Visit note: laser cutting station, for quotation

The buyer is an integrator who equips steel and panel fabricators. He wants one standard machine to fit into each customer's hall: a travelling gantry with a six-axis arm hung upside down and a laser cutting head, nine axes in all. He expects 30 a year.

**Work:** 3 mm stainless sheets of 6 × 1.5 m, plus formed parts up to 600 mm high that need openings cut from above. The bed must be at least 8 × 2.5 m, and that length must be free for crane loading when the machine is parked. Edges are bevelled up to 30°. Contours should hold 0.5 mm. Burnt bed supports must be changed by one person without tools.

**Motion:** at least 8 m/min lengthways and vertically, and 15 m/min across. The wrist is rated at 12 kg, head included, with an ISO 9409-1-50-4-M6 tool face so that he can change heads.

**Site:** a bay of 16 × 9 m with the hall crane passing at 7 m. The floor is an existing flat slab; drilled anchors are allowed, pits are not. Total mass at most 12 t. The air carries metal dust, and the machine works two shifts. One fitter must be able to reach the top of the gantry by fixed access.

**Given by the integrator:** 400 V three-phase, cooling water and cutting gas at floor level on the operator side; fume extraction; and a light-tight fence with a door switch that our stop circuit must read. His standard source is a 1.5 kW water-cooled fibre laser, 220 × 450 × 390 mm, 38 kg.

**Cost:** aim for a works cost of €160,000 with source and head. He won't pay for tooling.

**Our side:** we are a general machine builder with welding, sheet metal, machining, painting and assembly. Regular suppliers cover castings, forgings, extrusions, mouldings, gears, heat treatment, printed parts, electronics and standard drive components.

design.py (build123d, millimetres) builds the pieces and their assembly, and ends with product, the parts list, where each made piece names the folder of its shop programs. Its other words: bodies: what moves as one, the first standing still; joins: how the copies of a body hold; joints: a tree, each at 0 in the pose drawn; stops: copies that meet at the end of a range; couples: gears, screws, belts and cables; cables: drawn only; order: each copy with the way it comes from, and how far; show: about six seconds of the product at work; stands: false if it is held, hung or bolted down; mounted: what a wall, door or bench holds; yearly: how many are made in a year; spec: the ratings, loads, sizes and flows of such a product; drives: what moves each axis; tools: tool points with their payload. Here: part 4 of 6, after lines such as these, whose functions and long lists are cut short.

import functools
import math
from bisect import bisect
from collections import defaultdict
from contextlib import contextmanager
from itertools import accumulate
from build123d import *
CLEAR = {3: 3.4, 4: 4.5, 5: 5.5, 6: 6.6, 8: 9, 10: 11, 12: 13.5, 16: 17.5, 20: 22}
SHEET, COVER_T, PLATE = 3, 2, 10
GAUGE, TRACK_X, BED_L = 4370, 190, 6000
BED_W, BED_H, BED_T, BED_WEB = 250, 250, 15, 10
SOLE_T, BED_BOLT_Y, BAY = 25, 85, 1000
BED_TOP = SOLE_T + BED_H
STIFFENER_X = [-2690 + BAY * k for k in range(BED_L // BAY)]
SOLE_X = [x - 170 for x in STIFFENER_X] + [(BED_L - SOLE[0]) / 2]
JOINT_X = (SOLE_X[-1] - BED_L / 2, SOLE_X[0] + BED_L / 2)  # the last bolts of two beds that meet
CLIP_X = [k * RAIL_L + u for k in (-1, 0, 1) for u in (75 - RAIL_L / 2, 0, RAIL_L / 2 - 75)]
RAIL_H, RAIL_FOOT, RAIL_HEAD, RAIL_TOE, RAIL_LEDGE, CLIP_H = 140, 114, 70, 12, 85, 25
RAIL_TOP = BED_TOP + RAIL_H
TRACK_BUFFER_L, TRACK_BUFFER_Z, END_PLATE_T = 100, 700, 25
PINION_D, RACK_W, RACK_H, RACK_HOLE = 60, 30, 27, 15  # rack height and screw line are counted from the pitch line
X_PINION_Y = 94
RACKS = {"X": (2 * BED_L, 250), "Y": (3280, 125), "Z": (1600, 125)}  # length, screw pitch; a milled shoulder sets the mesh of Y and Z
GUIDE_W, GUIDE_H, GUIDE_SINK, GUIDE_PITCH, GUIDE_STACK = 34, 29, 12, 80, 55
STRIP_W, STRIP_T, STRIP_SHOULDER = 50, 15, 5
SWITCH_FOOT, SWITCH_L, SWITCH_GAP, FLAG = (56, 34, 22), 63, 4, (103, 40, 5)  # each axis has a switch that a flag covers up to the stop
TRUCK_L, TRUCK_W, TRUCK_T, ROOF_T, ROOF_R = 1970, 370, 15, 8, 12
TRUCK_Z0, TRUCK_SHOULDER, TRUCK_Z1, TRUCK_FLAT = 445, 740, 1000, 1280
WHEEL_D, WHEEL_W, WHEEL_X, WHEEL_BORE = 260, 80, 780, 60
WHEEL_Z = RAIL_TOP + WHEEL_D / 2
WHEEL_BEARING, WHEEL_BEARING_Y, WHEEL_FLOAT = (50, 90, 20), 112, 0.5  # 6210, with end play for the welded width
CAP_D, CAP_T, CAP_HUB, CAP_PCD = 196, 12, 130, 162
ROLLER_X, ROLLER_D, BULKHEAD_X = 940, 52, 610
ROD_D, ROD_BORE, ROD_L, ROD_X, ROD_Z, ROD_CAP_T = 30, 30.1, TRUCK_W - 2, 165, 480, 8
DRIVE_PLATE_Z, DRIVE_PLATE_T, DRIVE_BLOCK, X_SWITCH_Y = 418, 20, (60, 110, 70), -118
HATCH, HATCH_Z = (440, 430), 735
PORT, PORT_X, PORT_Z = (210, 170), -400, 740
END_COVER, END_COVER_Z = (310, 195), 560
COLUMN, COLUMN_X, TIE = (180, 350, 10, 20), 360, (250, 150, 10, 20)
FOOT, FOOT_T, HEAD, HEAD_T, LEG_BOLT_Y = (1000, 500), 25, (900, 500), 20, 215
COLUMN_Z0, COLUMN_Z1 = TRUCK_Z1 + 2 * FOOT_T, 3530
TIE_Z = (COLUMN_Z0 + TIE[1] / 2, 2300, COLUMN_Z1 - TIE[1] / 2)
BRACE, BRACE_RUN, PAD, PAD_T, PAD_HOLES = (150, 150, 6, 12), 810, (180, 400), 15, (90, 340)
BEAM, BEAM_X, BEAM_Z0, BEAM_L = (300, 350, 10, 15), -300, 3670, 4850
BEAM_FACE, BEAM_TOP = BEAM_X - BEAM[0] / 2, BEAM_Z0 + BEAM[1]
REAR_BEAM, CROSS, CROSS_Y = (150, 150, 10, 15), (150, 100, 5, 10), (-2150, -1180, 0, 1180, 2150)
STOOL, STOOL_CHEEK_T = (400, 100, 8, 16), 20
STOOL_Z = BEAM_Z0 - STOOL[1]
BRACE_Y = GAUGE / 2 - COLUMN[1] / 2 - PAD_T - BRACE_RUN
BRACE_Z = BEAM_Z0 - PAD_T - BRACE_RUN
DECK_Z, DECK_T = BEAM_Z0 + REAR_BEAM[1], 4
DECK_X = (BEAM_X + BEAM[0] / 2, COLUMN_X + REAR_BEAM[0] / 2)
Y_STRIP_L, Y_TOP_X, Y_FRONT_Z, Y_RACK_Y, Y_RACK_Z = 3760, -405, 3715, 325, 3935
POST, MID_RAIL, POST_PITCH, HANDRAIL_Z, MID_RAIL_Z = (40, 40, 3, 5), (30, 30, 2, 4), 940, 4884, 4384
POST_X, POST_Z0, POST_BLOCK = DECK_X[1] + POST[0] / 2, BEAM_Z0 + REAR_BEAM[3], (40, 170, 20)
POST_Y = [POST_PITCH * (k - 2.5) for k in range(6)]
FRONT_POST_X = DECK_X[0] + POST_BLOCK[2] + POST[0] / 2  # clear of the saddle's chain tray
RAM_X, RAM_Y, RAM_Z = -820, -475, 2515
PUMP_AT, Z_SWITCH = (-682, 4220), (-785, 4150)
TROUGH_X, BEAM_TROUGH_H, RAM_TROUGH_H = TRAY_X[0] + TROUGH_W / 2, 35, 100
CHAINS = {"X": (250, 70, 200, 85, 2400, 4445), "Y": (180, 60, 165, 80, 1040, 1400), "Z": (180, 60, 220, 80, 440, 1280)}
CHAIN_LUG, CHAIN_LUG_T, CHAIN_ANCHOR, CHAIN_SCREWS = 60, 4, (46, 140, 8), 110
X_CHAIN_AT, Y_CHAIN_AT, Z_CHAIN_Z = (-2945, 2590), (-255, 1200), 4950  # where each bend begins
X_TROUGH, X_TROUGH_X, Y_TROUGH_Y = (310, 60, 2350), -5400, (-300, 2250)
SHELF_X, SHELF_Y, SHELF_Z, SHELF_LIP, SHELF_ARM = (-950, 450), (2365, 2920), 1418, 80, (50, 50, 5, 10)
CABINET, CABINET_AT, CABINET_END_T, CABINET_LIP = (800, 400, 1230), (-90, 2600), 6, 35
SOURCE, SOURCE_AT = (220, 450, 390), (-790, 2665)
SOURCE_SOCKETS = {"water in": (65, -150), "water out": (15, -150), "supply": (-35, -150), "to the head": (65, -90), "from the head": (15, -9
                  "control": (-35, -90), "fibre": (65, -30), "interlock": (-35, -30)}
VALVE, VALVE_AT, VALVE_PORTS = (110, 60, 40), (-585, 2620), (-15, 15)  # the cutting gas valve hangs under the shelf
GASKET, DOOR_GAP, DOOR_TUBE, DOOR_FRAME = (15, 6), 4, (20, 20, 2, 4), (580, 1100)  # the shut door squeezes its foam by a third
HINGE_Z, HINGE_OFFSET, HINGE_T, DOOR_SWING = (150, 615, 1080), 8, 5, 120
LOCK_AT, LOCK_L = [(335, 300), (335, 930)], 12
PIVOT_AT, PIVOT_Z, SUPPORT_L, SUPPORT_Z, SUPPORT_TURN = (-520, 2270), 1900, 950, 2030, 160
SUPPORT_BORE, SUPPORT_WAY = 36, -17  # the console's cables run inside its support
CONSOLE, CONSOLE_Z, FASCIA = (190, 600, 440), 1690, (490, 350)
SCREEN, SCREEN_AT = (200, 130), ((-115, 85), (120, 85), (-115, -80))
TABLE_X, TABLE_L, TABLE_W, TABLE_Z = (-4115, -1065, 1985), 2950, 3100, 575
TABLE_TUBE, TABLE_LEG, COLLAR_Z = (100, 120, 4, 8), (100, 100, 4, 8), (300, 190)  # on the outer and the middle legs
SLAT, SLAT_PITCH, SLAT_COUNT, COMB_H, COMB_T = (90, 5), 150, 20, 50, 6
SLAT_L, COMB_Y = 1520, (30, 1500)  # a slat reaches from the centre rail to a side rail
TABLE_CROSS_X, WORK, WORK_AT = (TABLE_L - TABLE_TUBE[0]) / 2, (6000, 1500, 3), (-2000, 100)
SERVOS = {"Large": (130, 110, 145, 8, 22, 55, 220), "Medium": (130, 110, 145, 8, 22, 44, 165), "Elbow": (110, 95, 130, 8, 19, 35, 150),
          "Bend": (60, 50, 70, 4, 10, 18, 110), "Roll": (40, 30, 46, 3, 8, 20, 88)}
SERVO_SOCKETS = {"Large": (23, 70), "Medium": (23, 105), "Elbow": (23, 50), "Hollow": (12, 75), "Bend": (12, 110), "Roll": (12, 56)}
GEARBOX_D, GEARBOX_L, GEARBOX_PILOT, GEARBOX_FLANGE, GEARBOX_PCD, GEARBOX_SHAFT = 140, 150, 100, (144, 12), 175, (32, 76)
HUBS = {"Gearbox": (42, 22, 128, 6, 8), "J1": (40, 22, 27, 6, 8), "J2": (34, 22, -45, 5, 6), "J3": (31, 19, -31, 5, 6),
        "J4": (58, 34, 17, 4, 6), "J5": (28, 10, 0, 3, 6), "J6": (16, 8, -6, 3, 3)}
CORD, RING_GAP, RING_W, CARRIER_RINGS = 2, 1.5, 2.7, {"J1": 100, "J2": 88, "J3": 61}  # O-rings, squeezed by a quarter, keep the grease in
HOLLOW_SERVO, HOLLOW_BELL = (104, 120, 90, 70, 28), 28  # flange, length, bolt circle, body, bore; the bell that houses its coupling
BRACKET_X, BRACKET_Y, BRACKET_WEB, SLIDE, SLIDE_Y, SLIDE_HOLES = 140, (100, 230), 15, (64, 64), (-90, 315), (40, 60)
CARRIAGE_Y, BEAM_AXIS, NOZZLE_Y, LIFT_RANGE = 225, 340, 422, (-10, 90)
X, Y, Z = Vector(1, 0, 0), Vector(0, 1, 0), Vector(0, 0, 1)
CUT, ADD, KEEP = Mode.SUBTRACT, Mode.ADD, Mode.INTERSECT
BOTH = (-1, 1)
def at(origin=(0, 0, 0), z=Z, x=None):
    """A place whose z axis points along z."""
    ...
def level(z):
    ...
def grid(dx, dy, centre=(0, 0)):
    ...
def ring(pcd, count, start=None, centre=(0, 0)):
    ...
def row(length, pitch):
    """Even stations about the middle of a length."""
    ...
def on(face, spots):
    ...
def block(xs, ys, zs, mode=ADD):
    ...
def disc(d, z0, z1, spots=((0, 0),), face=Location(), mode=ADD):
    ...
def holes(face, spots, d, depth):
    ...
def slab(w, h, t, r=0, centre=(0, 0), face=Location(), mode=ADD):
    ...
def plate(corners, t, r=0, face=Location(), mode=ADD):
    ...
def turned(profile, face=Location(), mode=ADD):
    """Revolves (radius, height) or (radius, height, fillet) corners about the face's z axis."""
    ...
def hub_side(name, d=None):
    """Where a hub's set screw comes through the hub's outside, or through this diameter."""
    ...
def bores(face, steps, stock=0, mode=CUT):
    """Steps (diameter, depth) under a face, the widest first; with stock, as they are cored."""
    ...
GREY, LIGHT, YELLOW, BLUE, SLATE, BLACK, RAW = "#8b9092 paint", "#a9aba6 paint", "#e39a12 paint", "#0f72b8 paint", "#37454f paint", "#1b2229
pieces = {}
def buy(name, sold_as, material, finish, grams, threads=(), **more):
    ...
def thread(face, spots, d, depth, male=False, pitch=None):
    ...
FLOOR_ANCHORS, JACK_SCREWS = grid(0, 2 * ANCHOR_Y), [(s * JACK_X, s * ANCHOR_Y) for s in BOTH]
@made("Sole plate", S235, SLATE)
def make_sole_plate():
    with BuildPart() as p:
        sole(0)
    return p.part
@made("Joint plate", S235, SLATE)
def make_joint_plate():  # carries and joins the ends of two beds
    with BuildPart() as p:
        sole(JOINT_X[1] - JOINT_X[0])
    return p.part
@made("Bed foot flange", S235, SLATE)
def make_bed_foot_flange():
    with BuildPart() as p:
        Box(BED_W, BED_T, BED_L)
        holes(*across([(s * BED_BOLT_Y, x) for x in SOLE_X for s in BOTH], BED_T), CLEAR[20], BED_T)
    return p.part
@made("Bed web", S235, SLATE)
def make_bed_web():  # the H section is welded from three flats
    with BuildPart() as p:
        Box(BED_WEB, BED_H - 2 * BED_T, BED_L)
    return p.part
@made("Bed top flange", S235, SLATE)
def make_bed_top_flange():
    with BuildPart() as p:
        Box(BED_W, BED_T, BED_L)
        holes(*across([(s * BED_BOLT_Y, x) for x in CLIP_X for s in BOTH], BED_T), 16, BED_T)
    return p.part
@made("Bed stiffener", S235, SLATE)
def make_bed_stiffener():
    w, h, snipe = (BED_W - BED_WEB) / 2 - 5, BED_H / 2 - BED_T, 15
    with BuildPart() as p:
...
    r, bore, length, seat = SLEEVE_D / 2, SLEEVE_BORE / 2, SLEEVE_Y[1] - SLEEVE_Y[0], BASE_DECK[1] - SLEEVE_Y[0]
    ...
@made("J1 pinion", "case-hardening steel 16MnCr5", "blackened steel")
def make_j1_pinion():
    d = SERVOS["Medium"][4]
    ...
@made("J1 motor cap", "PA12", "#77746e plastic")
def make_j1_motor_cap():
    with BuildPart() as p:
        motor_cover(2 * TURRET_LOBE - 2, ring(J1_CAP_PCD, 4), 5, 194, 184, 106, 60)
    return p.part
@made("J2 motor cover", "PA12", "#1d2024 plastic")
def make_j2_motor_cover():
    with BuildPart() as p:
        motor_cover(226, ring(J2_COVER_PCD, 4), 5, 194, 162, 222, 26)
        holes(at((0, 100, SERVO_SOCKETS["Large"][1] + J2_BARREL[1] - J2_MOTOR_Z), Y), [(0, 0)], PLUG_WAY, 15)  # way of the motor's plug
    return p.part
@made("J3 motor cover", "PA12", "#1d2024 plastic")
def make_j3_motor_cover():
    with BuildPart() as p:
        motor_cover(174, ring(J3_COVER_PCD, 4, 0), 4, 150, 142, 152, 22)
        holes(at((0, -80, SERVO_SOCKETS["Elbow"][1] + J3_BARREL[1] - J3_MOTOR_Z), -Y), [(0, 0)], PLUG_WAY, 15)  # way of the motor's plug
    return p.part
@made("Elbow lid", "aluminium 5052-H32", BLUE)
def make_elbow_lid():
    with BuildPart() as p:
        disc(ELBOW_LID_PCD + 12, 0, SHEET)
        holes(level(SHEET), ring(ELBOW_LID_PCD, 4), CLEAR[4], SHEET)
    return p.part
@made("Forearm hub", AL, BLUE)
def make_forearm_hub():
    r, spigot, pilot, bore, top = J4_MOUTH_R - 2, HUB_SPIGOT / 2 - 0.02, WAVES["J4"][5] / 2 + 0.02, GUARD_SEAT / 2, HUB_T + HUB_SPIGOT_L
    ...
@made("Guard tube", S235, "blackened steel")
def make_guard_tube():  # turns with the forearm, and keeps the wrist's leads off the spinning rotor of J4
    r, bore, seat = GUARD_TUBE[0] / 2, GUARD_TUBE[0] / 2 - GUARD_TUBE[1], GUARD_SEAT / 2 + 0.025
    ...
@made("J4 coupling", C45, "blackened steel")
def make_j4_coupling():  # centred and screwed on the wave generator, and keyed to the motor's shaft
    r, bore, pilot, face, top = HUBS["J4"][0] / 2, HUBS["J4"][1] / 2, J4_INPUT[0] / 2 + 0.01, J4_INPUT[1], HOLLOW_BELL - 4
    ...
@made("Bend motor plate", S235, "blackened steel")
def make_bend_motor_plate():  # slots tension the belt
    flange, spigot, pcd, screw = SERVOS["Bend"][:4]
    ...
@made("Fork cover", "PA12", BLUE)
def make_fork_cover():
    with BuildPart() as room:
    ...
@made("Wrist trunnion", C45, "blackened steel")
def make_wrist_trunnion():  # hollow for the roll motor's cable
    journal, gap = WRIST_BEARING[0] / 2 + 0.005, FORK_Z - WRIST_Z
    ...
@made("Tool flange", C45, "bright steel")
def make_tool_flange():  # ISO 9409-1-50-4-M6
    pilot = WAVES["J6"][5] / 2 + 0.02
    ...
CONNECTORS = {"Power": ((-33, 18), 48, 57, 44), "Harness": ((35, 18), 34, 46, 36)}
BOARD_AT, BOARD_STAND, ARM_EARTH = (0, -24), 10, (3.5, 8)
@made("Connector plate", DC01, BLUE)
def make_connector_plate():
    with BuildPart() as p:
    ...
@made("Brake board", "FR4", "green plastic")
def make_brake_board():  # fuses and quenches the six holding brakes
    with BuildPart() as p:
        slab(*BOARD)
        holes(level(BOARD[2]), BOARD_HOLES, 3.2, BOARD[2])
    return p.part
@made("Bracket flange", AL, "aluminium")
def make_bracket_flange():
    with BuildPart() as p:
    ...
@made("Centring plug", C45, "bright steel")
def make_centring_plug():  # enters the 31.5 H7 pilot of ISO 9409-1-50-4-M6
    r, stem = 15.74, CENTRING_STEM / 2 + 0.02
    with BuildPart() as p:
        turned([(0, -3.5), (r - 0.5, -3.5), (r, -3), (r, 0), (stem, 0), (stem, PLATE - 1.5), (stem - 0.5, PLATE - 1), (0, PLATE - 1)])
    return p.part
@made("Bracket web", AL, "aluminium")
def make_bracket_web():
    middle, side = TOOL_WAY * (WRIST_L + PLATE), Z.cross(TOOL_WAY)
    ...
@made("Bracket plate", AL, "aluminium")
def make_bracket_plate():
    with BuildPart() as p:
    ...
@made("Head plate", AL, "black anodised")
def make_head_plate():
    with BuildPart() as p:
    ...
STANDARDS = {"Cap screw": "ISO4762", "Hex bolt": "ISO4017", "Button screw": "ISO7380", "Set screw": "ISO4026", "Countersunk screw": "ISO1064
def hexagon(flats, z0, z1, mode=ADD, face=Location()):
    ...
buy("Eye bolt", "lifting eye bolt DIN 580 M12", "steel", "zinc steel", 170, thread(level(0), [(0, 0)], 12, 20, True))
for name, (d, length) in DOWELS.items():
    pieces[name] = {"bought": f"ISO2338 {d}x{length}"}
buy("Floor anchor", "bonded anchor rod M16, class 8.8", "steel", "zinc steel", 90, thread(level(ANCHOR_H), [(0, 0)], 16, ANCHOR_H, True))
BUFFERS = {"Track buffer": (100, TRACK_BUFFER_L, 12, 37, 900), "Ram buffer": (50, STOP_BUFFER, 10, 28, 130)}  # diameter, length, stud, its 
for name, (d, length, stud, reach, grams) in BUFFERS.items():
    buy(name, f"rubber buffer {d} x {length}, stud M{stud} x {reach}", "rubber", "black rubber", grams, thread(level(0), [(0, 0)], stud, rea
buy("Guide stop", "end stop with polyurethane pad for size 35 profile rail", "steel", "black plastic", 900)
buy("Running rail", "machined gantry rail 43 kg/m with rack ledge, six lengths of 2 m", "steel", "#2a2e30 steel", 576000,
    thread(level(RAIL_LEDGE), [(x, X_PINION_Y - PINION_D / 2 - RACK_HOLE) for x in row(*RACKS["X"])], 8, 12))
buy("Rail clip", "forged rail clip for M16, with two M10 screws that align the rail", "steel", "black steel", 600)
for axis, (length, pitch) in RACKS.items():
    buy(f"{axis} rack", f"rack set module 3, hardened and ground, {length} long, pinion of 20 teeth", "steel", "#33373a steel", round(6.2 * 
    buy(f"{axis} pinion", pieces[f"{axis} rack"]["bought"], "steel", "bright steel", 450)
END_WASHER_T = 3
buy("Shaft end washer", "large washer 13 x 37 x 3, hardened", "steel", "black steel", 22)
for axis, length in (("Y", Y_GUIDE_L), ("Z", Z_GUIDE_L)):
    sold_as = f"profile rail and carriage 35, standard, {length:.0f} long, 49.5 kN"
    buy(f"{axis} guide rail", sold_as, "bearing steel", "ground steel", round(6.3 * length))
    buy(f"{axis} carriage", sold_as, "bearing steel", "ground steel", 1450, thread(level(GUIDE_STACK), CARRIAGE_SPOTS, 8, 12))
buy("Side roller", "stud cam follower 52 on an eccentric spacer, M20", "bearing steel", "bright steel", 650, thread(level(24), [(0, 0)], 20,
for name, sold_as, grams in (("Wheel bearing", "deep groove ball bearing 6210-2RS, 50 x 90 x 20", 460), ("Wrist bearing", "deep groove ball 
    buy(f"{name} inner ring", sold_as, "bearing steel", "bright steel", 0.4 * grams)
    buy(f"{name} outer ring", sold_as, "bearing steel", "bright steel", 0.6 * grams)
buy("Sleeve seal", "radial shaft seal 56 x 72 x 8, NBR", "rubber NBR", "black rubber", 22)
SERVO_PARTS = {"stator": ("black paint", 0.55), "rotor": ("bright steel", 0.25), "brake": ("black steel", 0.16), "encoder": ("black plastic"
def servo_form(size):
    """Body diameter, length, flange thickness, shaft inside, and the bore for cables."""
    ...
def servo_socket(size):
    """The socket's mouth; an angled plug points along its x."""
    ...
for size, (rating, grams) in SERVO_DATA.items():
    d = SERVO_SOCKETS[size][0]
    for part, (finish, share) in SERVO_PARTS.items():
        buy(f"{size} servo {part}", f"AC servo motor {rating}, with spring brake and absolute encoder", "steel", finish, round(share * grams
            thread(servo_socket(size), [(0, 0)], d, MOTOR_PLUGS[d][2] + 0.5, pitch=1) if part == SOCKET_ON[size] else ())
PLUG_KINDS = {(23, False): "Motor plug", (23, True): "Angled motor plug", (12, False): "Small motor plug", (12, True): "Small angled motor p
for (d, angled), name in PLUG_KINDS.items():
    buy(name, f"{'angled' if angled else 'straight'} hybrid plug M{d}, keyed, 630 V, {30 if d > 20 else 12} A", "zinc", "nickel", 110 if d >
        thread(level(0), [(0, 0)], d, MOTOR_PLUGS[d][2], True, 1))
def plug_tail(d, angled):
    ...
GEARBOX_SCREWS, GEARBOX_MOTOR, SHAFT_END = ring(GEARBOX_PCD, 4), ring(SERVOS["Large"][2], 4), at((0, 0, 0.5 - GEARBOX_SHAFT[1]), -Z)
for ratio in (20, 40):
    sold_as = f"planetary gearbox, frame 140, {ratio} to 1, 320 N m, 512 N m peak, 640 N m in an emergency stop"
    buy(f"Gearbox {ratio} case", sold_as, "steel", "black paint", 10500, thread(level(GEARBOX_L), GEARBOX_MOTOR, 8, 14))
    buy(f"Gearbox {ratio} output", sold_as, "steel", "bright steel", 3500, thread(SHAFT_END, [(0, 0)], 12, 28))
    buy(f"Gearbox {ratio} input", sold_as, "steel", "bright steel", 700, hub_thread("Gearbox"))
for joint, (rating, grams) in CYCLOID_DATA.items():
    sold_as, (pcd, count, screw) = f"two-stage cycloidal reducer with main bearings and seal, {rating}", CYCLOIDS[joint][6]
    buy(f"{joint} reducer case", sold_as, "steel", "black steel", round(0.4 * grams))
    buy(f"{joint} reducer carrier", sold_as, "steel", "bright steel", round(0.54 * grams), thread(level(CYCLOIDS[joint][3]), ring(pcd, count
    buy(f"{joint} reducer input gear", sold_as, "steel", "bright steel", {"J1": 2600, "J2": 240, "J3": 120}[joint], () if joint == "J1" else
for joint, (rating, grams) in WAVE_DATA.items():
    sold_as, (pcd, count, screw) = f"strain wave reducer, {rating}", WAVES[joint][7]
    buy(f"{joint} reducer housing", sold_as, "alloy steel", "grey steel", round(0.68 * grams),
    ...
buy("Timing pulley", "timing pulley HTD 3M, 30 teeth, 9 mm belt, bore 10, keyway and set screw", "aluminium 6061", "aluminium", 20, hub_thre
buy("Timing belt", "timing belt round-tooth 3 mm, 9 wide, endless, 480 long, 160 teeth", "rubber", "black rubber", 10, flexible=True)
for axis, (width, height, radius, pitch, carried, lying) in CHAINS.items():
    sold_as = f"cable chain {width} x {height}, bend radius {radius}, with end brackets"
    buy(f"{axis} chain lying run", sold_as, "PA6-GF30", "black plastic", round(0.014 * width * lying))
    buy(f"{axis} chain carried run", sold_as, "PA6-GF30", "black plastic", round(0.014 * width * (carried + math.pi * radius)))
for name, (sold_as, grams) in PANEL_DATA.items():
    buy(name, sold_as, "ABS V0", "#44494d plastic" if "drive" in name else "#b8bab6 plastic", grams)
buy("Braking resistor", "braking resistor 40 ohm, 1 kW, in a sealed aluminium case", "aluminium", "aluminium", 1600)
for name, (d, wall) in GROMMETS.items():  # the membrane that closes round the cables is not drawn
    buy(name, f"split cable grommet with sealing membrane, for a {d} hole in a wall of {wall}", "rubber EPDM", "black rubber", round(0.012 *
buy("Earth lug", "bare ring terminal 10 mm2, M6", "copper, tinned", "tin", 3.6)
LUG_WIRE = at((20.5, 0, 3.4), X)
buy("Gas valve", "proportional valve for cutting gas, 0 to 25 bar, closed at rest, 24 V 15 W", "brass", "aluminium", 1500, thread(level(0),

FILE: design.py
VALVE_FACE = at((VALVE[0] / 2, 0, -VALVE[2] / 2), X)


def make_gas_valve():
    with BuildPart() as p:
        slab(*VALVE[:2], -VALVE[2], 3)
        disc(40, -VALVE[2] - 34, -VALVE[2])  # the coil
        disc(18, 0, 14, [(y, 0) for y in VALVE_PORTS], VALVE_FACE)
        holes(level(0), VALVE_BOLTS, 6, 11)
    return p.part


buy("Filter fan", "filter fan 255 x 255, blowing in, 300 m3/h, IP54, 24 V 45 W", "ABS V0", "#8c8a80 plastic", 1900)
buy("Outlet filter", "outlet filter 255 x 255 with mat, IP54", "ABS V0", "#8c8a80 plastic", 550)
buy("Small outlet filter", "outlet filter 152 x 152 with mat, IP54", "ABS V0", "#8c8a80 plastic", 200)


def make_vent(name):  # mat and impeller are not drawn
    face, frame, cut_out, pitch, depth = VENTS[name]
    with BuildPart() as p:
        slab(frame, frame, 5, 6)
        slab(cut_out + 6, cut_out + 6, 12, 4)
        slab(cut_out - 2, cut_out - 2, -depth, 4)
        disc(cut_out - 10, -depth, 0, mode=CUT)
        with Locations((0, 0, 6)), GridLocations(1, 14, 1, cut_out // 14 - 1):
            Box(cut_out - 22, 7, 12, mode=CUT)
        holes(level(5), grid(pitch, pitch), CLEAR[5], 5)
    return p.part


buy("Door gasket", "self-adhesive foam sealing strip 15 x 6", "EPDM foam", "black rubber", 55)
for name in ("Hinge leaf", "Hinge wing"):
    buy(name, f"screw-on enclosure hinge 60, stops at {DOOR_SWING} degrees", "zinc", "black paint", 150)
for name, grams, threads in (("Door lock", 50, thread(level(-SHEET), LOCK_HOLES, 5, 5)), ("Lock tongue", 30, ())):
    buy(name, "quarter-turn enclosure lock with key insert, tongue 45", "zinc", "nickel", grams, threads)


def make_door_gasket():  # drawn at its free thickness
    w, h = CABINET[0] - 30, CABINET[2] - 30
    with BuildPart() as p:
        slab(w, h, -GASKET[1], 20, DOOR_MIDDLE)
        slab(w - 2 * GASKET[0], h - 2 * GASKET[0], -GASKET[1], 5, DOOR_MIDDLE, mode=CUT)
    return p.part


def make_hinge(leaf):
    with BuildPart() as p:
        disc(14, -30, 30)
        if leaf:
            slab(53, 60, HINGE_T, centre=(-28.5, 0), face=LEAF_FACE)
            slab(20, 60, 4, centre=(10, 0), face=Rot(0, 0, -DOOR_SWING) * WING_FACE * level(HINGE_T))  # the stop
            disc(14.4, -15, 15.1, mode=CUT)
            disc(6, -30, 30)
        else:
            slab(82, 60, HINGE_T, centre=(41, 0), face=WING_FACE)
            for s in BOTH:
                disc(14.4, s * 15, s * 30, mode=CUT)
            disc(6.1, -30, 30, mode=CUT)
        holes((LEAF_FACE if leaf else WING_FACE) * level(HINGE_T), LEAF_HOLES if leaf else WING_HOLES, CLEAR[5], HINGE_T)
    return p.part


def make_door_lock():  # z = 0 is the door's outside
    with BuildPart() as p:
        slab(30, 56, -5, 6, face=level(-SHEET))
        disc(22, -LOCK_L - 3, 3)
        bores(level(3), [(18.1, 3), (14.1, LOCK_L + 7)])
        block((-5, 20), (-5, 20), (-LOCK_L - 3, -LOCK_L), CUT)  # its two flanks stop the tongue
        holes(level(-SHEET), LOCK_HOLES, 5, 5)
    return p.part


def make_lock_tongue():
    back, lip = -LOCK_L - 0.1, -2 * SHEET - DOOR_GAP
    with BuildPart() as p:
        turned([(0, back - 3), (7, back - 3), (7, 0), (9, 0), (9, 3), (0, 3)])
        block((-6, 6), (-1.5, 1.5), (-2, 3), CUT)
        block((0, 45), (-5, 5), (back - 3, back))
        plate([(-5, back), (5, back), (5, lip), (0, lip)], 11, face=at((34, 0, 0), X))  # its ramp draws the door onto the gasket
    return p.part


buy("Laser source", "fibre laser source 1.5 kW, 400 V, water cooled", "steel", "#6c6e70 paint", 38000, thread(at(z=-Z), SOURCE_BOLTS, 8, 14))


def make_laser_source():
    w, d, h = SOURCE
    with BuildPart() as p:
        slab(w, d, h, 8)
        front = at((0, -d / 2, h / 2), -Y, X)
        slab(14, 300, -6, 4, (-85, 0), front, CUT)
        slab(80, 120, 8, 4, (55, 115), front)
        disc(26, 0, 14, SOURCE_SOCKETS.values(), front)
        with Locations(at((-w / 2, 0, h / 2), -X)), GridLocations(1, 22, 1, 8):
            Box(260, 8, 6, mode=CUT)
        holes(at(z=-Z), SOURCE_BOLTS, 8, 14)
    return p.part


PIVOT_REACH, CONSOLE_HOLES = -COLUMN_X - COLUMN[0] / 2 - PIVOT_AT[0], grid(90, 90)
for name, grams in (("Support bracket", 2500), ("Support arm", 7000)):
    buy(name, "support arm system 60 with wall joint, 950 long", "aluminium", LIGHT, grams)


def make_support_bracket():
    with BuildPart() as p:
        wall = at((PIVOT_REACH, 0, 0), -X)
        slab(100, 140, 10, 8, face=wall)
        block((0, PIVOT_REACH), (-25, 25), (-40, 40))
        disc(84, -40, 40)
        disc(56, 5, 40, mode=CUT)
        disc(SUPPORT_BORE, -36, 5, mode=CUT)
        disc(SUPPORT_BORE, 0, PIVOT_REACH, face=at((0, 0, SUPPORT_WAY), X), mode=CUT)
        holes(wall * level(10), PIVOT_HOLES, CLEAR[8], 10)
    return p.part


def make_support_arm():
    top, foot = SUPPORT_Z - PIVOT_Z, CONSOLE_Z - PIVOT_Z
    with BuildPart() as p:
        disc(56, 5, top)
        slab(75, 60, SUPPORT_L, 10, face=at((0, 0, top), X, Z))
        slab(60, 70, top - foot, 10, (SUPPORT_L, 0), level(foot))
        for x in (0, SUPPORT_L):  # the elbows
            slab(110, 72, 110, 12, (x + (15 if x == 0 else -15), 0), level(top - 65))
            slab(70, 52, 5, 10, (x + (15 if x == 0 else -15), 0), level(top + 45))  # and their caps
        slab(84, 76, 55, 12, (SUPPORT_L, 0), level(foot))
        slab(110, 110, 8, 8, (SUPPORT_L, 0), level(foot))
        holes(level(foot + 8), moved(CONSOLE_HOLES, (SUPPORT_L, 0)), CLEAR[6], 8)
        disc(SUPPORT_BORE, foot, top + SUPPORT_BORE / 2 + 2, [(0, 0), (SUPPORT_L, 0)], mode=CUT)
        slab(SUPPORT_BORE, 30, SUPPORT_L, 5, face=at((0, 0, top), X, Z), mode=CUT)
    return p.part


CONSOLE_FRONT, CORNER, CORNER_SEAT = at((CONSOLE[0] / 2, 0, -CONSOLE[2] / 2), X), 42, at((8, 0, -CONSOLE[0] / 2), Y)
CORNERS = [CONSOLE_FRONT * Pos(*spot) * Rot(0, 0, turn) for spot, turn in zip(grid(CONSOLE[1] - 2 * CORNER, CONSOLE[2] - 2 * CORNER), (180, 90, 270, 0))]
buy("Console housing", "command panel enclosure 600 x 440 x 190 with handles", "aluminium", "#9c9e9a paint", 11000,
    thread(CONSOLE_FRONT, FASCIA_HOLES, 5, 10) + thread(level(0), CONSOLE_HOLES, 6, 10) + [t for c in CORNERS for t in thread(c * CORNER_SEAT, [(0, 0)], 5, 12)])
buy("Console corner", "corner guard for a command panel enclosure, 190 deep", "PA6", "#25282b plastic", 250)


def make_console_housing():
    depth, w, h = CONSOLE
    with BuildPart() as p:
        slab(w, h - 2 * CORNER, -depth, face=CONSOLE_FRONT)
        slab(w - 2 * CORNER, h, -depth, face=CONSOLE_FRONT)
        slab(FASCIA[0] - 40, FASCIA[1] - 36, 6 - depth, 6, face=CONSOLE_FRONT, mode=CUT)
        for s in BOTH:  # the handles
            for z in (-h / 2 - 160, -h / 2 + 160):
                block((depth / 2 - 40, depth / 2), (s * w / 2, s * (w / 2 + 55)), (z - 16, z + 16))
            disc(28, -h / 2 - 160, -h / 2 + 160, [(depth / 2 - 20, s * (w / 2 + 36))])
        holes(CONSOLE_FRONT, FASCIA_HOLES, 5, 10)
        holes(level(0), CONSOLE_HOLES, 6, 10)
        for corner in CORNERS:
            holes(corner * CORNER_SEAT, [(0, 0)], 5, 12)
        holes(level(0), [(0, 0)], SUPPORT_BORE, 70)
    return p.part


def make_console_corner():
    with BuildPart() as p:
        plate([(0, 0), (CORNER, 0), (CORNER, 16), (16, CORNER), (0, CORNER)], -CONSOLE[0])
        holes(CORNER_SEAT * level(CORNER), [(0, 0)], CLEAR[5], CORNER)
    return p.part


for name, sold_as, glow in (("Height display", "height controller panel, 24 V 5 W", "#3550e0 plastic"), ("Touch screen", "touch panel 7 inch, 24 V 8 W", "#cfe0e6 plastic")):
    buy(name, sold_as, "ABS", "#24282c plastic", 600)
    buy(f"{name} glass", sold_as, "glass", glow, 60)
GLASS = {"Height display": (110, 55, (-25, 22)), "Touch screen": (150, 86, (0, 0))}


def make_screen(name, glass):
    w, h, centre = GLASS[name]
    with BuildPart() as p:
        if not glass:
            slab(*SCREEN, 5, 4)
            slab(SCREEN[0] - 29, SCREEN[1] - 21, -40, 3)
            holes(level(5), SCREEN_HOLES, CLEAR[3], 5)
            if name == "Height display":
                with Locations((0, -36, 5)), GridLocations(27, 1, 6, 1):
                    Box(20, 24, 3)
        slab(w, h, 2, centre=centre, face=level(3), mode=ADD if glass else CUT)
    return p.part


BUTTONS = {"Push button": ("push button 22 mm, 24 V 2 A", "black", 29, 10), "Red button": ("push button 22 mm, red, 24 V 2 A", "#a82424", 29, 10),
           "Signal lamp": ("signal lamp 22 mm, green, 24 V 20 mA", "#35d98a", 29, 12), "Selector": ("selector switch 22 mm, 24 V 2 A", "black", 29, 22),
           "Emergency stop": ("emergency stop button 22 mm, two channels, 24 V 2 A", "#c02020", 40, 30), "Main switch": ("three-pole main switch 400 V, 40 A, 22 mm mounting", "#c02020", 60, 34)}
for name, (sold_as, colour, d, h) in BUTTONS.items():
    buy(name, sold_as, "PA6", f"{colour} plastic", 60, thread(level(0), [(0, 0)], 22, 16, True, 1.5))
buy("Ring nut", "ring nut M22 x 1.5", "PA6", "black plastic", 4, thread(level(7), [(0, 0)], 22, 7, False, 1.5))


def make_button(name):  # knob and body are drawn as one
    d, h = BUTTONS[name][2:]
    with BuildPart() as p:
        turned([(0, -45), (10, -45), (10, -16), (11, -16), (11, 0), (14.5, 0), (14.5, 0.5 * h), (d / 2 - 2, 0.5 * h + 1), (d / 2 - 2, h, 2), (0, h)])
    return p.part


def make_ring_nut():
    with BuildPart() as p:
        hexagon(27, 0, 7)
        disc(22, 0, 7, mode=CUT)
    return p.part


buy("Reference switch", "inductive proximity switch M18 on its foot, senses to 8 mm, 24 V 0.2 A", "zinc", "black plastic", 150)
buy("Lubrication pump", "central lubrication pump, 0.7 litre, eight metered outlets, 24 V 30 W", "ABS", "#a9aeb0 plastic", 2200)


def make_reference_switch():
    with BuildPart() as p:
        slab(*SWITCH_FOOT, 4)
        disc(18, 0, SWITCH_L)
        holes(level(SWITCH_FOOT[2]), SWITCH_HOLES, CLEAR[5], SWITCH_FOOT[2])
    return p.part


def make_lubrication_pump():
    with BuildPart() as p:
        slab(190, 40, 4, 5)
        slab(150, 110, 60, 14, (0, 28))
        holes(level(4), moved(PUMP_HOLES, (-PUMP_AT[0], -PUMP_AT[1])), CLEAR[6], 4)
    return p.part


# ---- connectors and fittings of the arm
for name, poles in (("Power", "19 poles, 630 V, 35 A"), ("Harness", "32 signal poles, 60 V, 5 A")):
    d = CONNECTORS[name][1]
    buy(f"{name} socket", f"circular flange socket, M{d}, keyed, {poles}", "aluminium", "nickel", 3 * d, thread(level(18), [(0, 0)], d, 10, True, 1.5))
    buy(f"{name} plug", f"circular plug, M{d}, keyed, {poles}", "aluminium", "nickel", 4 * d, thread(level(18), [(0, 0)], d, 10, False, 1.5))
buy("Conduit elbow", "flanged conduit elbow for 28 mm conduit", "PA6", "black plastic", 90)
buy("Board standoff", "hexagon standoff M3 x 10, male and female", "brass", "brass", 2,
    thread(level(0), [(0, 0)], 3, 3, True) + thread(level(BOARD_STAND), [(0, 0)], 3, 7))


def make_socket(name):
    spot, d, flange, pitch = CONNECTORS[name]
    with BuildPart() as p:
        slab(flange, flange, 3, 4)
        disc(d, -10, 18)
        holes(level(18), [(0, 0)], d - 6, 10)
        holes(level(3), grid(pitch, pitch), CLEAR[3], 3)
    return p.part


def make_plug(name):
    r = CONNECTORS[name][1] / 2
    with BuildPart() as p:
        turned([(r, 8), (r + 3, 8), (r + 3, 28), (r - 1, 32), (r - 1, 52), (0.7 * r, 66), (0, 66), (0, 18), (r, 18)])
    return p.part


BUNDLE_R = 15
buy("Cable tie", "black UV-stabilised bundling tie 4.8 x 220, tail uncut", "PA66", "black plastic", 1.9)


def make_cable_tie():
    with BuildPart() as p:
        disc(2 * BUNDLE_R + 2.6, -2.4, 2.4)
        block((BUNDLE_R + 0.5, BUNDLE_R + 5.6), (-4, 4), (-4, 4))
        block((BUNDLE_R + 0.5, BUNDLE_R + 120), (-0.65, 0.65), (-2.4, 2.4))  # the tail is left long
        disc(2 * BUNDLE_R, -4, 4, mode=CUT)
    return p.part


def make_conduit_elbow():  # its mouth looks along x
    with BuildPart() as p:
        disc(58, 0, 4)
        slab(56, 38, 48, 12, (-2, 0))
        disc(40, 0, 62, face=at((0, 0, 26), X))
        disc(28, -14, 62, face=at((0, 0, 26), X), mode=CUT)
        disc(30, 0, 26, mode=CUT)
        disc(26, 0, 27, face=at((0, 0, 7), X + Z), mode=CUT)  # eases the inner corner
        holes(level(4), grid(0, 47), CLEAR[4], 4)
    return p.part


def make_board_standoff():
    with BuildPart() as p:
        hexagon(5.5, 0, BOARD_STAND)
        disc(3, -3, 0)
        holes(level(BOARD_STAND), [(0, 0)], 3, 7)
    return p.part


# ---- height slide and cutting head, drawn from the wrist's centre
SLIDE_BACK, SLIDE_X = at((BRACKET_X, sum(BRACKET_Y) / 2, 0), -X, Z), BRACKET_X + SLIDE[0]
CARRIAGE_FACE = at((SLIDE_X + 16, CARRIAGE_Y, 0), X, Z)
sold_as = "ball screw linear actuator with 200 W braked servo, 100 stroke, 400 N"
buy("Height slide body", sold_as, "aluminium", "aluminium", 2300, thread(SLIDE_BACK, grid(*SLIDE_HOLES), 6, 12))
buy("Height slide motor", sold_as, "steel", "black paint", 1300)
buy("Height slide carriage", sold_as, "aluminium", "#b9bcbe paint", 450, thread(CARRIAGE_FACE, grid(40, 50), 6, 11))
HEAD_PARTS = {"housing": ("aluminium", "#1e2422 paint", 1500), "optics": ("aluminium", "#c3c88a paint", 1900), "nozzle": ("copper", "copper", 60), "fibre socket": ("steel", "bright steel", 350)}
for part, (material, finish, grams) in HEAD_PARTS.items():
    buy(f"Cutting head {part}", "fibre laser cutting head 3 kW with QBH socket and height sensing", material, finish, grams)


def make_height_slide(part):
    middle = at((BRACKET_X + SLIDE[0] / 2, 0, 0), Y, X)
    with BuildPart() as p:
        if part == "body":
            slab(*SLIDE, SLIDE_Y[1] - SLIDE_Y[0], 3, face=middle * level(SLIDE_Y[0]))
            for s in BOTH:  # the carriage runs in these slots
                block((SLIDE_X - 16, SLIDE_X - 8), (CARRIAGE_Y - LIFT_RANGE[1] - 40, CARRIAGE_Y - LIFT_RANGE[0] + 40), (s * (SLIDE[1] / 2 - 6), s * SLIDE[1]), CUT)
            holes(SLIDE_BACK, grid(*SLIDE_HOLES), 6, 12)
        elif part == "motor":
            slab(60, 60, -112, 8, face=middle * level(SLIDE_Y[0]))
            disc(52, SLIDE_Y[0] - 126, SLIDE_Y[0] - 112, face=middle)
        else:
            ys = (CARRIAGE_Y - 40, CARRIAGE_Y + 40)
            block((SLIDE_X - 15.9, SLIDE_X + 16), ys, (-SLIDE[1] / 2 - 6, SLIDE[1] / 2 + 6))
            block((SLIDE_X - 8.1, SLIDE_X + 0.1), ys, (-SLIDE[1] / 2 - 0.1, SLIDE[1] / 2 + 0.1), CUT)
            block((SLIDE_X - 16, SLIDE_X), ys, (5.9 - SLIDE[1] / 2, SLIDE[1] / 2 - 5.9), CUT)
            holes(CARRIAGE_FACE, grid(40, 50), 6, 11)
    return p.part


def make_cutting_head(part):
    beam, back = at((BEAM_AXIS, 0, 0), Y, X), CARRIAGE_FACE * level(PLATE)
    with BuildPart() as p:
        if part == "housing":
            slab(108, 130, 6, 6, face=back)
            block((back.position.X, BEAM_AXIS - 34), (80, 290), (-36, 36))
            fillet(p.edges().filter_by(Axis.X).filter_by(lambda e: e.length > 20), 6)
            holes(back * level(6), grid(94, 110), CLEAR[6], 6)
        elif part == "optics":
            slab(68, 68, 240, 8, face=beam * level(100))
            slab(76, 74, 26, 6, (4, 0), beam * level(300))  # the cover glass's drawer
            turned([(0, 340), (30, 340), (30, 356), (17, 392), (17, 400), (0, 400)], beam)
        elif part == "nozzle":
            turned([(0.8, 400), (14, 400), (14, 406), (2, NOZZLE_Y), (0.8, NOZZLE_Y)], beam)
        else:
            turned([(0, 100), (26, 100), (26, 62), (22, 58), (22, 36), (12, 30), (12, 0), (0, 0)], beam)
    return p.part


buy("Workpiece", "stainless steel sheet 6000 x 1500 x 3", "stainless steel 304", "stainless steel", 213000, prop=True)


def make_workpiece():
    with BuildPart() as p:
        slab(*WORK)
    return p.part

# ======================================================================== assembly plan
# Each put() places copies, gives them to a body, and adds a step to the order of assembly.
places, bodies, joins, order = defaultdict(list), defaultdict(list), [], []
joints, couples, drives, stops, mounted, sockets, plugs = [], [], [], [], [], {}, {}
now = {"frame": Location(), "body": "frame", "steps": order}


def point(p=(0, 0, 0), frame=None):
    return [round(v, 3) for v in ((frame or now["frame"]) * Pos(*p)).position]


def heading(way, frame=None):
    frame = frame or now["frame"]
    return [round(v, 6) for v in (frame * Pos(*Vector(way).normalized())).position - frame.position]


@contextmanager
def within(frame=Location(), body=None, group=None, way=Z, travel=400, **step):
    """Works in a frame and on a body; a group is built aside, and then comes from that way, or as the step says."""
    before = dict(now)
    now.update(frame=now["frame"] * frame, body=body or now["body"], steps=[] if group else now["steps"])
    yield
    if group:
        before["steps"] += [{"group": group, "steps": now["steps"]}, {"put": [f"@{group}"], **(step or {"from": heading(way), "travel": travel})}]
    now.update(before)


def copy(piece, spot, body=None):
    places[piece].append(now["frame"] * spot)
    bodies[body or now["body"]].append(name := f"{piece}-{len(places[piece])}")
    return name


def put(piece, *spots, way=None, travel=150, **hosts):
    """Copies come from that way, or along their own z; hosts names what they are joined to, and how."""
    steps, names = defaultdict(list), []
    for spot in spots or [Location()]:
        names.append(copy(piece, spot))
        steps[tuple(heading(way) if way else heading(Z, now["frame"] * spot))].append(names[-1])
    now["steps"] += [{"put": these, "from": list(direction), "travel": travel} for direction, these in steps.items()]
    joins.extend([name, host, how] for how, these in hosts.items() for name in names for host in these)
    return names


def put_unit(parts, way=Z, travel=150, **step):
    """The parts (piece, place, body) of one bought unit go in together."""
    names = [copy(*part) for part in parts]
    now["steps"].append({"put": names, **(step or {"from": heading(way), "travel": travel})})
    return names

def screws(kind, d, length, face, spots=((0, 0),), reach=None, travel=None):
    """With reach, a screw is brought in sideways, that far along the face, before it goes down."""
    pieces.setdefault(name := f"{kind} M{d}x{length}", {"bought": f"{STANDARDS[kind]} M{d}x{length}"})
    if reach is None:
        return put(name, *on(face, spots), travel=travel or length + 2)
    frame = now["frame"] * face
    moves = [(0, 0, length + 2 + reach[2]), (*reach[:2], 0)]
    return put_unit([(name, spot, None) for spot in on(face, spots)], path=[[v * Vector(m).length for v in heading(m, frame)] for m in moves])


def cap_screws(*sizes):
    return screws("Cap screw", *sizes)


def nuts(d, face, spots=((0, 0),), travel=None):
    pieces.setdefault(name := f"Nut M{d}", {"bought": f"ISO4032 M{d}"})
    put(name, *on(face, spots), travel=travel or 2 * d)


def set_screw(hub, face, body):
    """Its tip bears on the shaft."""
    outside, bore, z, d, length = HUBS[hub]
    with within(body=body):
        screws("Set screw", d, length, face * hub_side(hub, bore + 2 * length), travel=60)


def o_ring(bore, face):
    pieces.setdefault(name := f"O-ring {bore}", {"bought": f"ORING {bore}x{CORD}"})
    put(name, face, travel=20)


def fit_buffer(name, face, t):
    buffer = put(name, face, travel=BUFFERS[name][3] + 2)
    nuts(BUFFERS[name][2], face * at((0, 0, -t), -Z))
    return buffer[0]


def fit_earth(face, t, travel=20):
    """A ring terminal on a screw of its own, in sheet with a nut; returns where its wire leaves."""
    if t == SHEET:
        screws("Button screw", 6, 12, face * at((0, 0, -t), -Z))
    put("Earth lug", face, travel=travel)
    nuts(6, face * level(2)) if t == SHEET else screws("Button screw", 6, t + 2, face * level(2), travel=travel)
    return now["frame"] * face * LUG_WIRE


def fit_cover(piece, face, t, spots, d, length, kind="Button screw"):
    names = put(piece, face, travel=60)
    screws(kind, d, length, face * level(t), spots)
    return names


def joint(name, kind, parent, moves, face, span=None, **more):
    """A joint about or along the face's z."""
    frame = now["frame"] * face
    joints.append({"name": name, "type": kind, "on": parent, "moves": moves, "at": point(frame=frame), "axis": heading(Z, frame), **({"range": list(span)} if span else {}), **more})


def fit_servo(size, face, rotor, length, turn=0):
    """Returns the stator and the rotor, which is a body on a hinge of its own; turn points the socket."""
    parts = put_unit([(f"{size} servo {part}", *((face, rotor) if part == "rotor" else (face * Rot(0, 0, turn), None))) for part in SERVO_PARTS], Plane(face).z_dir, 100)
    sockets[rotor.removesuffix(" rotor")] = now["frame"] * face * Rot(0, 0, turn) * servo_socket(size), SERVO_SOCKETS[size][0]
    pcd, screw = (HOLLOW_SERVO[2], 4) if size == "Hollow" else SERVOS[size][2:4]
    if length:
        cap_screws(screw, length, face * level(servo_form(size)[2]), ring(pcd, 4))
    joint(rotor, "hinge", now["body"], rotor, face)
    return parts[:2]


def fit_plug(motor, angled=False):
    socket, d = sockets[motor]
    put(PLUG_KINDS[d, angled], now["frame"].inverse() * socket, travel=60)
    plugs[motor] = now["body"], socket * plug_tail(d, angled)


def fit_switch(face, through=False):
    """On its foot, or looking through the plate that carries it."""
    put("Reference switch", face, way=Plane(face).z_dir * (-1 if through else 1), travel=60)
    cap_screws(5, 30, face * (at(z=-Z) if through else level(SWITCH_FOOT[2])), SWITCH_HOLES)


def fit_with_nuts(piece, face, t, spots, length):
    put(piece, face, travel=120)
    screws("Button screw", 5, length, face * level(t), spots)
    nuts(5, face * at((0, 0, -SHEET), -Z), spots, 120)


def fit_rack_drive(name, axis, face, ratio, size, turn=-90):
    """Gearbox, pinion and servo on a plate; returns the pinion, the stator and the rotor."""
    shaft, rotor = f"{name} pinion", f"{name} rotor"
    case, output, sun = put_unit([(f"Gearbox {ratio} {part}", face, body) for part, body in (("case", None), ("output", shaft), ("input", rotor))], Plane(face).z_dir, 300)
    for x, y in GEARBOX_SCREWS:
        cap_screws(10, 30, face * level(GEARBOX_FLANGE[1]), [(x, y)], (x / 12, y / 12, 0))
    with within(face, shaft):
        pinion = put(f"{axis} pinion", level(-GEARBOX_SHAFT[1]), way=-Z, travel=40, press=[output])
        fit_cover("Shaft end washer", at((0, 0, -GEARBOX_SHAFT[1]), -Z), END_WASHER_T, [(0, 0)], 12, 25, "Hex bolt")
    motor = fit_servo(size, face * level(GEARBOX_L), rotor, 20, turn)
    fit_plug(name)
    set_screw("Gearbox", face, rotor)
    joint(shaft, "hinge", now["body"], shaft, face)
    couples.append({"follows": rotor, "drive": shaft, "ratio": ratio, "between": [sun, output], "unit": True})
    return pinion + motor


def mesh(name, axis, pinion, rack, sense):
    couples.append({"follows": f"{name} pinion", "drive": axis, "ratio": round(sense * math.degrees(2 / PINION_D), 5), "between": [pinion, rack], "unit": True})


def fit_rack(axis, face):
    rack = put(f"{axis} rack", face, travel=40)
    cap_screws(8, 35, face * level(RACK_W - 9), [(x, RACK_HOLE) for x in row(*RACKS[axis])])
    return rack[0]


def fit_guide(axis, face, length):
    put(f"{axis} guide rail", face, travel=40)
    cap_screws(8, 30, face * level(GUIDE_H - GUIDE_SINK), [(x, 0) for x in row(length, GUIDE_PITCH)])


def fit_gussets(y, z, up, hosts):
    s = math.copysign(1, y)
    for x, host in zip((-COLUMN_X, COLUMN_X), hosts):
        put("Gusset", at((x - s * up * PLATE / 2, y, z), s * up * X, s * Y), way=s * Y, weld=host)


SADDLE = Pos(0, RAM_Y)
CHAIN_FRAMES = {"X": Pos(*X_CHAIN_AT, SHEET + CHAINS["X"][1] / 2), "Y": at((*Y_CHAIN_AT, BEAM_TOP + SHEET + CHAINS["Y"][1] / 2), Z, -Y),
                "Z": SADDLE * at((TROUGH_X, Z_CHAIN_Y, Z_CHAIN_Z), Y, -Z)}


def chain_end(axis, carried):
    """The face of the sheet under an end's anchor."""
    width, height, radius, pitch, top, bottom = CHAINS[axis]
    way = -1 if carried and axis == "Z" else 1
    return CHAIN_FRAMES[axis] * at(((top if carried else bottom) + CHAIN_LUG / 2, 0, 2 * radius * carried - way * height / 2), way * Z)


def fit_anchor(axis, host, carried=False):
    put("Chain anchor", now["frame"].inverse() * chain_end(axis, carried), travel=110, weld=host)


SIDES = {"near": Pos(0, -GAUGE / 2), "far": Pos(0, GAUGE / 2) * Rot(0, 0, 180)}  # in both, -y is outward
LYING = at(z=X, x=Y)  # a sawn length along X, its y up

# ---- track
rails, racks, track_buffers = {}, {}, {}
X_FLAG = BED_L / 2 - TRACK_BUFFER_L - TRUCK_L / 2 + ROLLER_X - 10
for (side, frame), flip in zip(SIDES.items(), (1, -1)):
    with within(Pos(TRACK_X, 0) * frame):
        soles, middle = [(x, 0) for s in BOTH for u in SOLE_X if (x := s * BED_L / 2 + u) not in JOINT_X], (sum(JOINT_X) / 2, 0)
        mounted += put("Sole plate", *on(level(0), soles)) + put("Joint plate", Pos(*middle))
        for s in BOTH:
            with within(Pos(s * BED_L / 2, 0)):
                with within(group=f"{side} bed {s + 1}"):
                    foot = put("Bed foot flange", level(SOLE_T + BED_T / 2) * LYING, way=Z)
                    web = put("Bed web", level(SOLE_T + BED_H / 2) * LYING, way=Z, weld=foot)
                    top = put("Bed top flange", level(BED_TOP - BED_T / 2) * LYING, way=Z, weld=web)
                    for k in BOTH:
                        put("Bed stiffener", *[at((x - k * PLATE / 2, k * BED_WEB / 2, SOLE_T + BED_H / 2), k * X, k * Y) for x in STIFFENER_X], way=k * Y, weld=web)
                    put("Track end plate", at((s * BED_L / 2, 0, 0), s * X, s * Y), weld=top + foot)
                    if s == -flip:
                        put("Reference flag", at((s * X_FLAG, X_SWITCH_Y + FLAG[2] / 2, BED_TOP), -Y, Z), way=Z, weld=top)
                for k in BOTH:
                    screws("Hex bolt", 20, 35, level(SOLE_T + BED_T), [(x, k * BED_BOLT_Y) for x in SOLE_X], (0, k * 120, 0))
        jacks, anchors = ([spot for sole_ in soles + [middle] for spot in moved(spots, sole_)] for spots in (JACK_SCREWS, FLOOR_ANCHORS))
        screws("Set screw", 12, SOLE_T, level(SOLE_T), jacks)
        mounted += put("Floor anchor", *on(level(0), anchors), travel=SOLE_T + 5)
        nuts(16, level(SOLE_T), anchors)
        rails[side] = put("Running rail", level(BED_TOP), travel=500)[0]
        clips = [(s * BED_L / 2 + x, 0) for s in BOTH for x in CLIP_X]
        for k in BOTH:
            put("Rail clip", *[Pos(x, k * BED_BOLT_Y, BED_TOP) * Rot(0, 0, 90 - 90 * k) for x, y in clips], way=k * Y, travel=60)
            screws("Hex bolt", 16, 40, level(BED_TOP + CLIP_H), moved(clips, (0, k * BED_BOLT_Y)))
        racks[side] = fit_rack("X", at((0, X_PINION_Y - PINION_D / 2, BED_TOP + RAIL_LEDGE), Z, -X))
        track_buffers[side] = [fit_buffer("Track buffer", at((s * BED_L, 0, TRACK_BUFFER_Z), -s * X), END_PLATE_T) for s in BOTH]
for k in range(3):
    mounted += put("Floor trough", Pos(X_TROUGH_X + k * X_TROUGH[2], X_CHAIN_AT[1]) * LYING, way=Z)
fit_anchor("X", mounted[-1:])
X_RANGE = [TRACK_X + s * (BED_L - TRACK_BUFFER_L - TRUCK_L / 2) for s in BOTH]

# ---- table
slats = []
for number, x in enumerate(TABLE_X, 1):
    side_y = (TABLE_W - TABLE_TUBE[0]) / 2
    with within(Pos(x, 0), group=f"table {number}"):
        sides = put("Table side rail", *[Pos(0, s * side_y, TABLE_Z - TABLE_TUBE[1] / 2) * LYING for s in BOTH], way=Z)
        cross = put("Table cross rail", *[at((k * TABLE_CROSS_X, 0, TABLE_Z - TABLE_TUBE[1] / 2), Y) for k in (-1, 0, 1)], way=Z, weld=sides)
        for k, middle in zip((-1, 0, 1), cross):
            for y, z, rail in zip((-side_y, 0, side_y), (*COLLAR_Z, COLLAR_Z[0]), (sides[0], middle, sides[1])):
                leg = put("Table leg", Pos(k * TABLE_CROSS_X, y, PLATE), way=-Z, weld=[rail])
                put("Leg collar", Pos(k * TABLE_CROSS_X, y, z), way=-Z, travel=z + 20, weld=leg)
                mounted += put("Table foot", Pos(k * TABLE_CROSS_X, y), way=-Z, weld=leg)
        spine = [put("Table centre rail", Pos(h * TABLE_CROSS_X / 2, 0, TABLE_Z - TABLE_TUBE[1] / 2) * LYING, way=Z, weld=pair)[0] for h, pair in zip(BOTH, (cross[:2], cross[1:]))]
        combs = {(s, h): [put("Comb", at((0, s * y + h * COMB_T / 2, TABLE_Z), -h * Y, h * X), way=Z, weld=[rail])[0] for y, rail in zip(COMB_Y, (spine[h > 0], sides[s > 0]))]
                 for s in BOTH for h in BOTH}
    for s, h in combs:
        slats.append(put("Slat", *[at((x + h * v - SLAT[1] / 2, s * sum(COMB_Y) / 2, TABLE_Z), X, Y) for v in SLAT_X], way=Z, rests=combs[s, h]))
put("Workpiece", Pos(*WORK_AT, TABLE_Z + SLAT[0]), rests=[row_[3] for row_ in slats[:8]])

# ---- trucks and legs
now["body"] = "gantry"
joint("X", "slide", "frame", "gantry", at((0, -GAUGE / 2, RAIL_TOP), X), X_RANGE, lifts_off=True)
for (side, frame), flip in zip(SIDES.items(), (1, -1)):
    with within(frame, group=f"{side} truck"):
        outer_face, inner_face = at((0, -TRUCK_W / 2, 0), -Y, X), at((0, TRUCK_W / 2, 0), Y, -X)
        inner = put("Truck inner side", inner_face * level(-TRUCK_T))
        put("Truck bulkhead", *[at((s * BULKHEAD_X - PLATE / 2, 0, (TRUCK_Z0 + TRUCK_Z1 - ROOF_T) / 2), X) for s in BOTH], way=-Y, weld=inner)
        put("Roller plate", *on(level(TRUCK_Z0), grid(2 * ROLLER_X, 0)), way=-Y, weld=inner)
        outer = put("Truck outer side", outer_face * (level(-TRUCK_T) if flip > 0 else Rot(0, 180, 0)), way=-Y)
        joins += [[name, outer[0], "weld"] for name in bodies["gantry"][-5:-1]]
        roof = put("Truck roof", at(z=-Y, x=X), way=Z, travel=600, weld=inner + outer)
        seat = put("Truck seat", level(TRUCK_Z1), weld=inner + outer)
        for s, wall in zip(BOTH, (outer, inner)):
            fit_gussets(s * TRUCK_W / 2, TRUCK_Z1, -1, [wall + seat] * 2)
        fit_switch(Pos(-flip * ROLLER_X, 0, TRUCK_Z0) * X_SWITCH)
        for s in BOTH:
            wheel_name, hub = f"{side} wheel {s + 1}", at((s * WHEEL_X, 0, WHEEL_Z), Y)
            with within(hub, wheel_name, wheel_name, Y, 300):
                axle = put("Axle")
                wheel = put("Wheel", press=axle)  # shrunk on
                for k in BOTH:
                    seat_ = at((0, 0, k * WHEEL_BEARING_Y), k * Z)
                    rings = put_unit([("Wheel bearing inner ring", seat_, None), ("Wheel bearing outer ring", seat_, "gantry")], k * Z, 30)
                    joins.append([rings[0], axle[0], "press"])
            for face in (outer_face * Pos(s * WHEEL_X, WHEEL_Z), inner_face * Pos(-s * WHEEL_X, WHEEL_Z)):
                put("Bearing cap", face, travel=80)
                cap_screws(8, 20, face * level(CAP_T - 7), CAP_SCREWS)
            joint(wheel_name, "hinge", "gantry", wheel_name, hub)
            couples.append({"follows": wheel_name, "drive": "X", "between": [wheel[0], rails[side]], "friction": True})
            put("Side roller", *on(Pos(s * ROLLER_X, 0, TRUCK_Z0), ROLLER_AT), way=-Z, travel=30)
            fit_cover("Truck end cover", at((s * TRUCK_L / 2, 0, END_COVER_Z), s * X), COVER_T, cover_holes(END_COVER), 6, 10)
        with within(Pos(0, X_PINION_Y, DRIVE_PLATE_Z), group=f"{side} drive", way=-Z, travel=450):
            put("Drive plate")
            put("Drive block", *on(level(DRIVE_PLATE_T), grid(2 * ROD_X, 0)))
            cap_screws(10, 30, at(z=-Z), [spot for s in BOTH for spot in moved(BLOCK_SCREWS, (s * ROD_X, 0))])
            pinion, *motor = fit_rack_drive(f"{side} X", "X", at((0, 0, DRIVE_PLATE_T), Z, -X), 40, "Medium", -90 * flip)  # its set screw faces the hatch
        mesh(f"{side} X", "X", pinion, racks[side], -flip)
        put("Drive rod", *[at((x, 0, z), -Y) for x, z in ROD_AT], travel=TRUCK_W + 10)
        for face in (outer_face, inner_face):
            put("Rod cap", *on(face, ROD_AT), travel=20)
            cap_screws(10, 25, face * level(ROD_CAP_T), ROD_AT)
        screws("Set screw", 10, 16, at((0, X_PINION_Y, ROD_Z - ROD_D / 2 - 16), -Z), grid(2 * ROD_X, 0), travel=60)
        fit_cover("Hatch", outer_face * Pos(0, HATCH_Z), COVER_T, cover_holes(HATCH), 6, 10)
        if flip > 0:
            fit_cover("Port cover", outer_face * Pos(PORT_X, PORT_Z), COVER_T, cover_holes(PORT), 6, 10)
            stops += [{"joint": "X", "at": end, "between": [roof[0], buffer]} for end, buffer in zip(X_RANGE, track_buffers[side])]
            drives.append({"joint": "X", "by": motor, "rated": 6000, "peak": 12000, "speed": 167, "brake": True})
    with within(frame):
        with within(group=f"{side} leg"):
            foot = put("Leg foot", level(COLUMN_Z0 - FOOT_T))
            columns = [put(name, Pos(s * COLUMN_X, 0, COLUMN_Z0), weld=foot)[0] for s, name in zip(BOTH, HAND_FACES)]
            for z in TIE_Z:
                put("Ladder tie" if flip > 0 and z in TIE_Z[::2] else "Tie", level(z) * LYING, way=Y, travel=350, weld=columns)
            head = put("Leg head", level(COLUMN_Z1), weld=columns)
            for s in BOTH:
                fit_gussets(s * COLUMN[1] / 2, COLUMN_Z0, 1, [foot + [c] for c in columns])
            fit_gussets(-COLUMN[1] / 2, COLUMN_Z1, -1, [head + [c] for c in columns])
            if flip < 0:
                with within(SIDES["far"].inverse()):
                    arms = [put("Shelf arm", at((s * COLUMN_X, SHELF_ARM_Y, SHELF_Z - SHEET - SHELF_ARM[1] / 2), Y), weld=[c])[0] for s, c in zip((1, -1), columns)]
                    put("Shelf", at((0, SHELF_MID, SHELF_Z), X, -Y), way=Z, weld=arms)
        for k in BOTH:
            screws("Hex bolt", 20, 50, level(COLUMN_Z0), [spot for spot in LEG_BOLTS["foot"] if spot[1] * k > 0], (0, k * 800, 0))
        for s, column_, faces in zip(BOTH, columns, HAND_FACES.values()):
            for face in [Pos(s * COLUMN_X, 0, COLUMN_Z0) * face for face in faces]:
                if flip > 0 or face.position.Z > SHELF_Z:
                    fit_cover("Hand hole cover", face, COVER_T, HAND_SCREWS, 5, 10)
                else:
                    put("Column grommet", face, travel=20, press=[column_])
        if flip < 0:
            earth = {"column": fit_earth(Pos(COLUMN_X, 0, COLUMN_Z0) * COLUMN_EARTH, COLUMN[2])}

# ---- bridge
with within(group="bridge"):
    ACROSS = at(z=Y, x=X)  # a sawn length along Y, its y down
    beam = put("Main beam", Pos(BEAM_X, 0, BEAM_MID_Z) * ACROSS, way=Z)
    members = put("Cross member", *[Pos(DECK_X[0], y, BEAM_Z0 + REAR_BEAM[1] / 2) * LYING for y in CROSS_Y], weld=beam)
    rear = put("Rear beam", Pos(COLUMN_X, 0, BEAM_Z0 + REAR_BEAM[1] / 2) * ACROSS, way=X, weld=members)
    for s in BOTH:
        stool = put("Stool", Pos(0, s * GAUGE / 2, STOOL_Z + STOOL[1] / 2) * LYING, way=-Z, weld=beam + rear)
        bridge_sole = put("Bridge sole", Pos(0, s * GAUGE / 2, STOOL_Z - HEAD_T), way=-Z, weld=stool)
        for k in BOTH:
            put("Stool cheek", at((k * (HEAD[0] - STOOL_CHEEK_T) / 2 - s * STOOL_CHEEK_T / 2, s * GAUGE / 2, STOOL_Z), s * X, s * Y), way=k * X, weld=bridge_sole)
        put("Bridge end plate", at((0, s * (BEAM_L + PLATE) / 2 + PLATE / 2, 0), -Y, X), way=s * Y, weld=beam + rear)
    deck = [put("Deck plate", Pos(0, y, DECK_Z), weld=beam + rear)[0] for y in (-BEAM_L / 2, 0)]
    fit_anchor("Y", put("Beam trough", at((Y_CHAIN_AT[0], 0, BEAM_TOP), Y, -X), way=Z, weld=beam))
    for name, ends in Y_STRIPS.items():
        put(name, Pos(Y_TOP_X, sum(ends) / 2, BEAM_TOP + STRIP_T / 2) * ACROSS, way=Z, weld=beam)
        put(name, at((BEAM_FACE - STRIP_T / 2, sum(ends) / 2, Y_FRONT_Z), Y, Z), way=-X, weld=beam)
    for s in BOTH:
        put("Y rack strip", at((BEAM_FACE - STRIP_T / 2, Y_RACK_Y + s * Y_RACK_STRIP_L / 2, Y_RACK_Z + RACK_HOLE), Y, Z), way=-X, weld=beam)
    posts = [put("Post", Pos(POST_X, y, POST_Z0), weld=rear)[0] for y in POST_Y]
    put("Rear toe board", Pos(DECK_X[1] - 2.5, 0, DECK_Z + DECK_T + 50), weld=posts + deck)
    front_posts = []
    for y in POST_Y[1:]:  # the ladder's bay has no front rail
        post_block = put("Post block", at((DECK_X[0], y, DECK_Z + 95), X), weld=beam)
        front_posts += put("Front post", Pos(FRONT_POST_X, y, DECK_Z + DECK_T), weld=[deck[y > 0]] + post_block)
    end_post = front_posts[-1:]
    for x, stations, uprights in ((POST_X, POST_Y, posts), (FRONT_POST_X, POST_Y[1:], front_posts)):
        for k, y in enumerate(stations[:-1]):
            put("Knee rail", Pos(x, y + POST[0] / 2, MID_RAIL_Z) * ACROSS, way=X, weld=uprights[k:k + 2])
    put("End knee rail", Pos(FRONT_POST_X + POST[0] / 2, POST_Y[-1], MID_RAIL_Z) * LYING, way=Y, weld=end_post + posts[-1:])
    rail = put("Handrail", Pos(POST_X, 0, HANDRAIL_Z + POST[1] / 2) * ACROSS, way=Z, weld=posts)
    end_rail = put("End handrail", Pos(FRONT_POST_X - POST[0] / 2, POST_Y[-1], HANDRAIL_Z + POST[1] / 2) * LYING, way=Z, weld=end_post + rail)
    put("Front handrail", Pos(FRONT_POST_X, (POST_Y[1] + POST_Y[-1] - POST[0]) / 2, HANDRAIL_Z + POST[1] / 2) * ACROSS, way=Z, weld=front_posts[:-1] + end_rail)
    put("Toe board", Pos(FRONT_POST_X - POST[0] / 2, POST_Y[-1] + POST[0] / 2 + 2.5, DECK_Z + DECK_T + 50) * LYING, way=Z, travel=250, weld=end_post + posts[-1:])
for side, frame in SIDES.items():
    with within(frame):
        screws("Hex bolt", 20, 40, at((0, 0, COLUMN_Z1), -Z), LEG_BOLTS["head"])
        for s in BOTH:
            pads = at((s * COLUMN_X, COLUMN[1] / 2, BRACE_Z), Y), at((s * COLUMN_X, GAUGE / 2 - BRACE_Y, BEAM_Z0), -Z)
            with within(group=f"{side} brace {s + 1}", way=Y - Z):
                brace = put("Brace", at((s * COLUMN_X, COLUMN[1] / 2 + PAD_T + BRACE_RUN / 2, BRACE_Z + BRACE_RUN / 2), Y + Z, Z - Y))
                for pad in pads:
                    put("Brace pad", pad, way=-Plane(pad).z_dir, weld=brace)
            for pad in pads:
                screws("Hex bolt", 10, 25, pad * level(PAD_T), PAD_SPOTS)
Y_TOP, Y_FRONT = at((Y_TOP_X, 0, BEAM_TOP + STRIP_T), Z, Y), at((BEAM_FACE - STRIP_T, 0, Y_FRONT_Z), -X, Y)
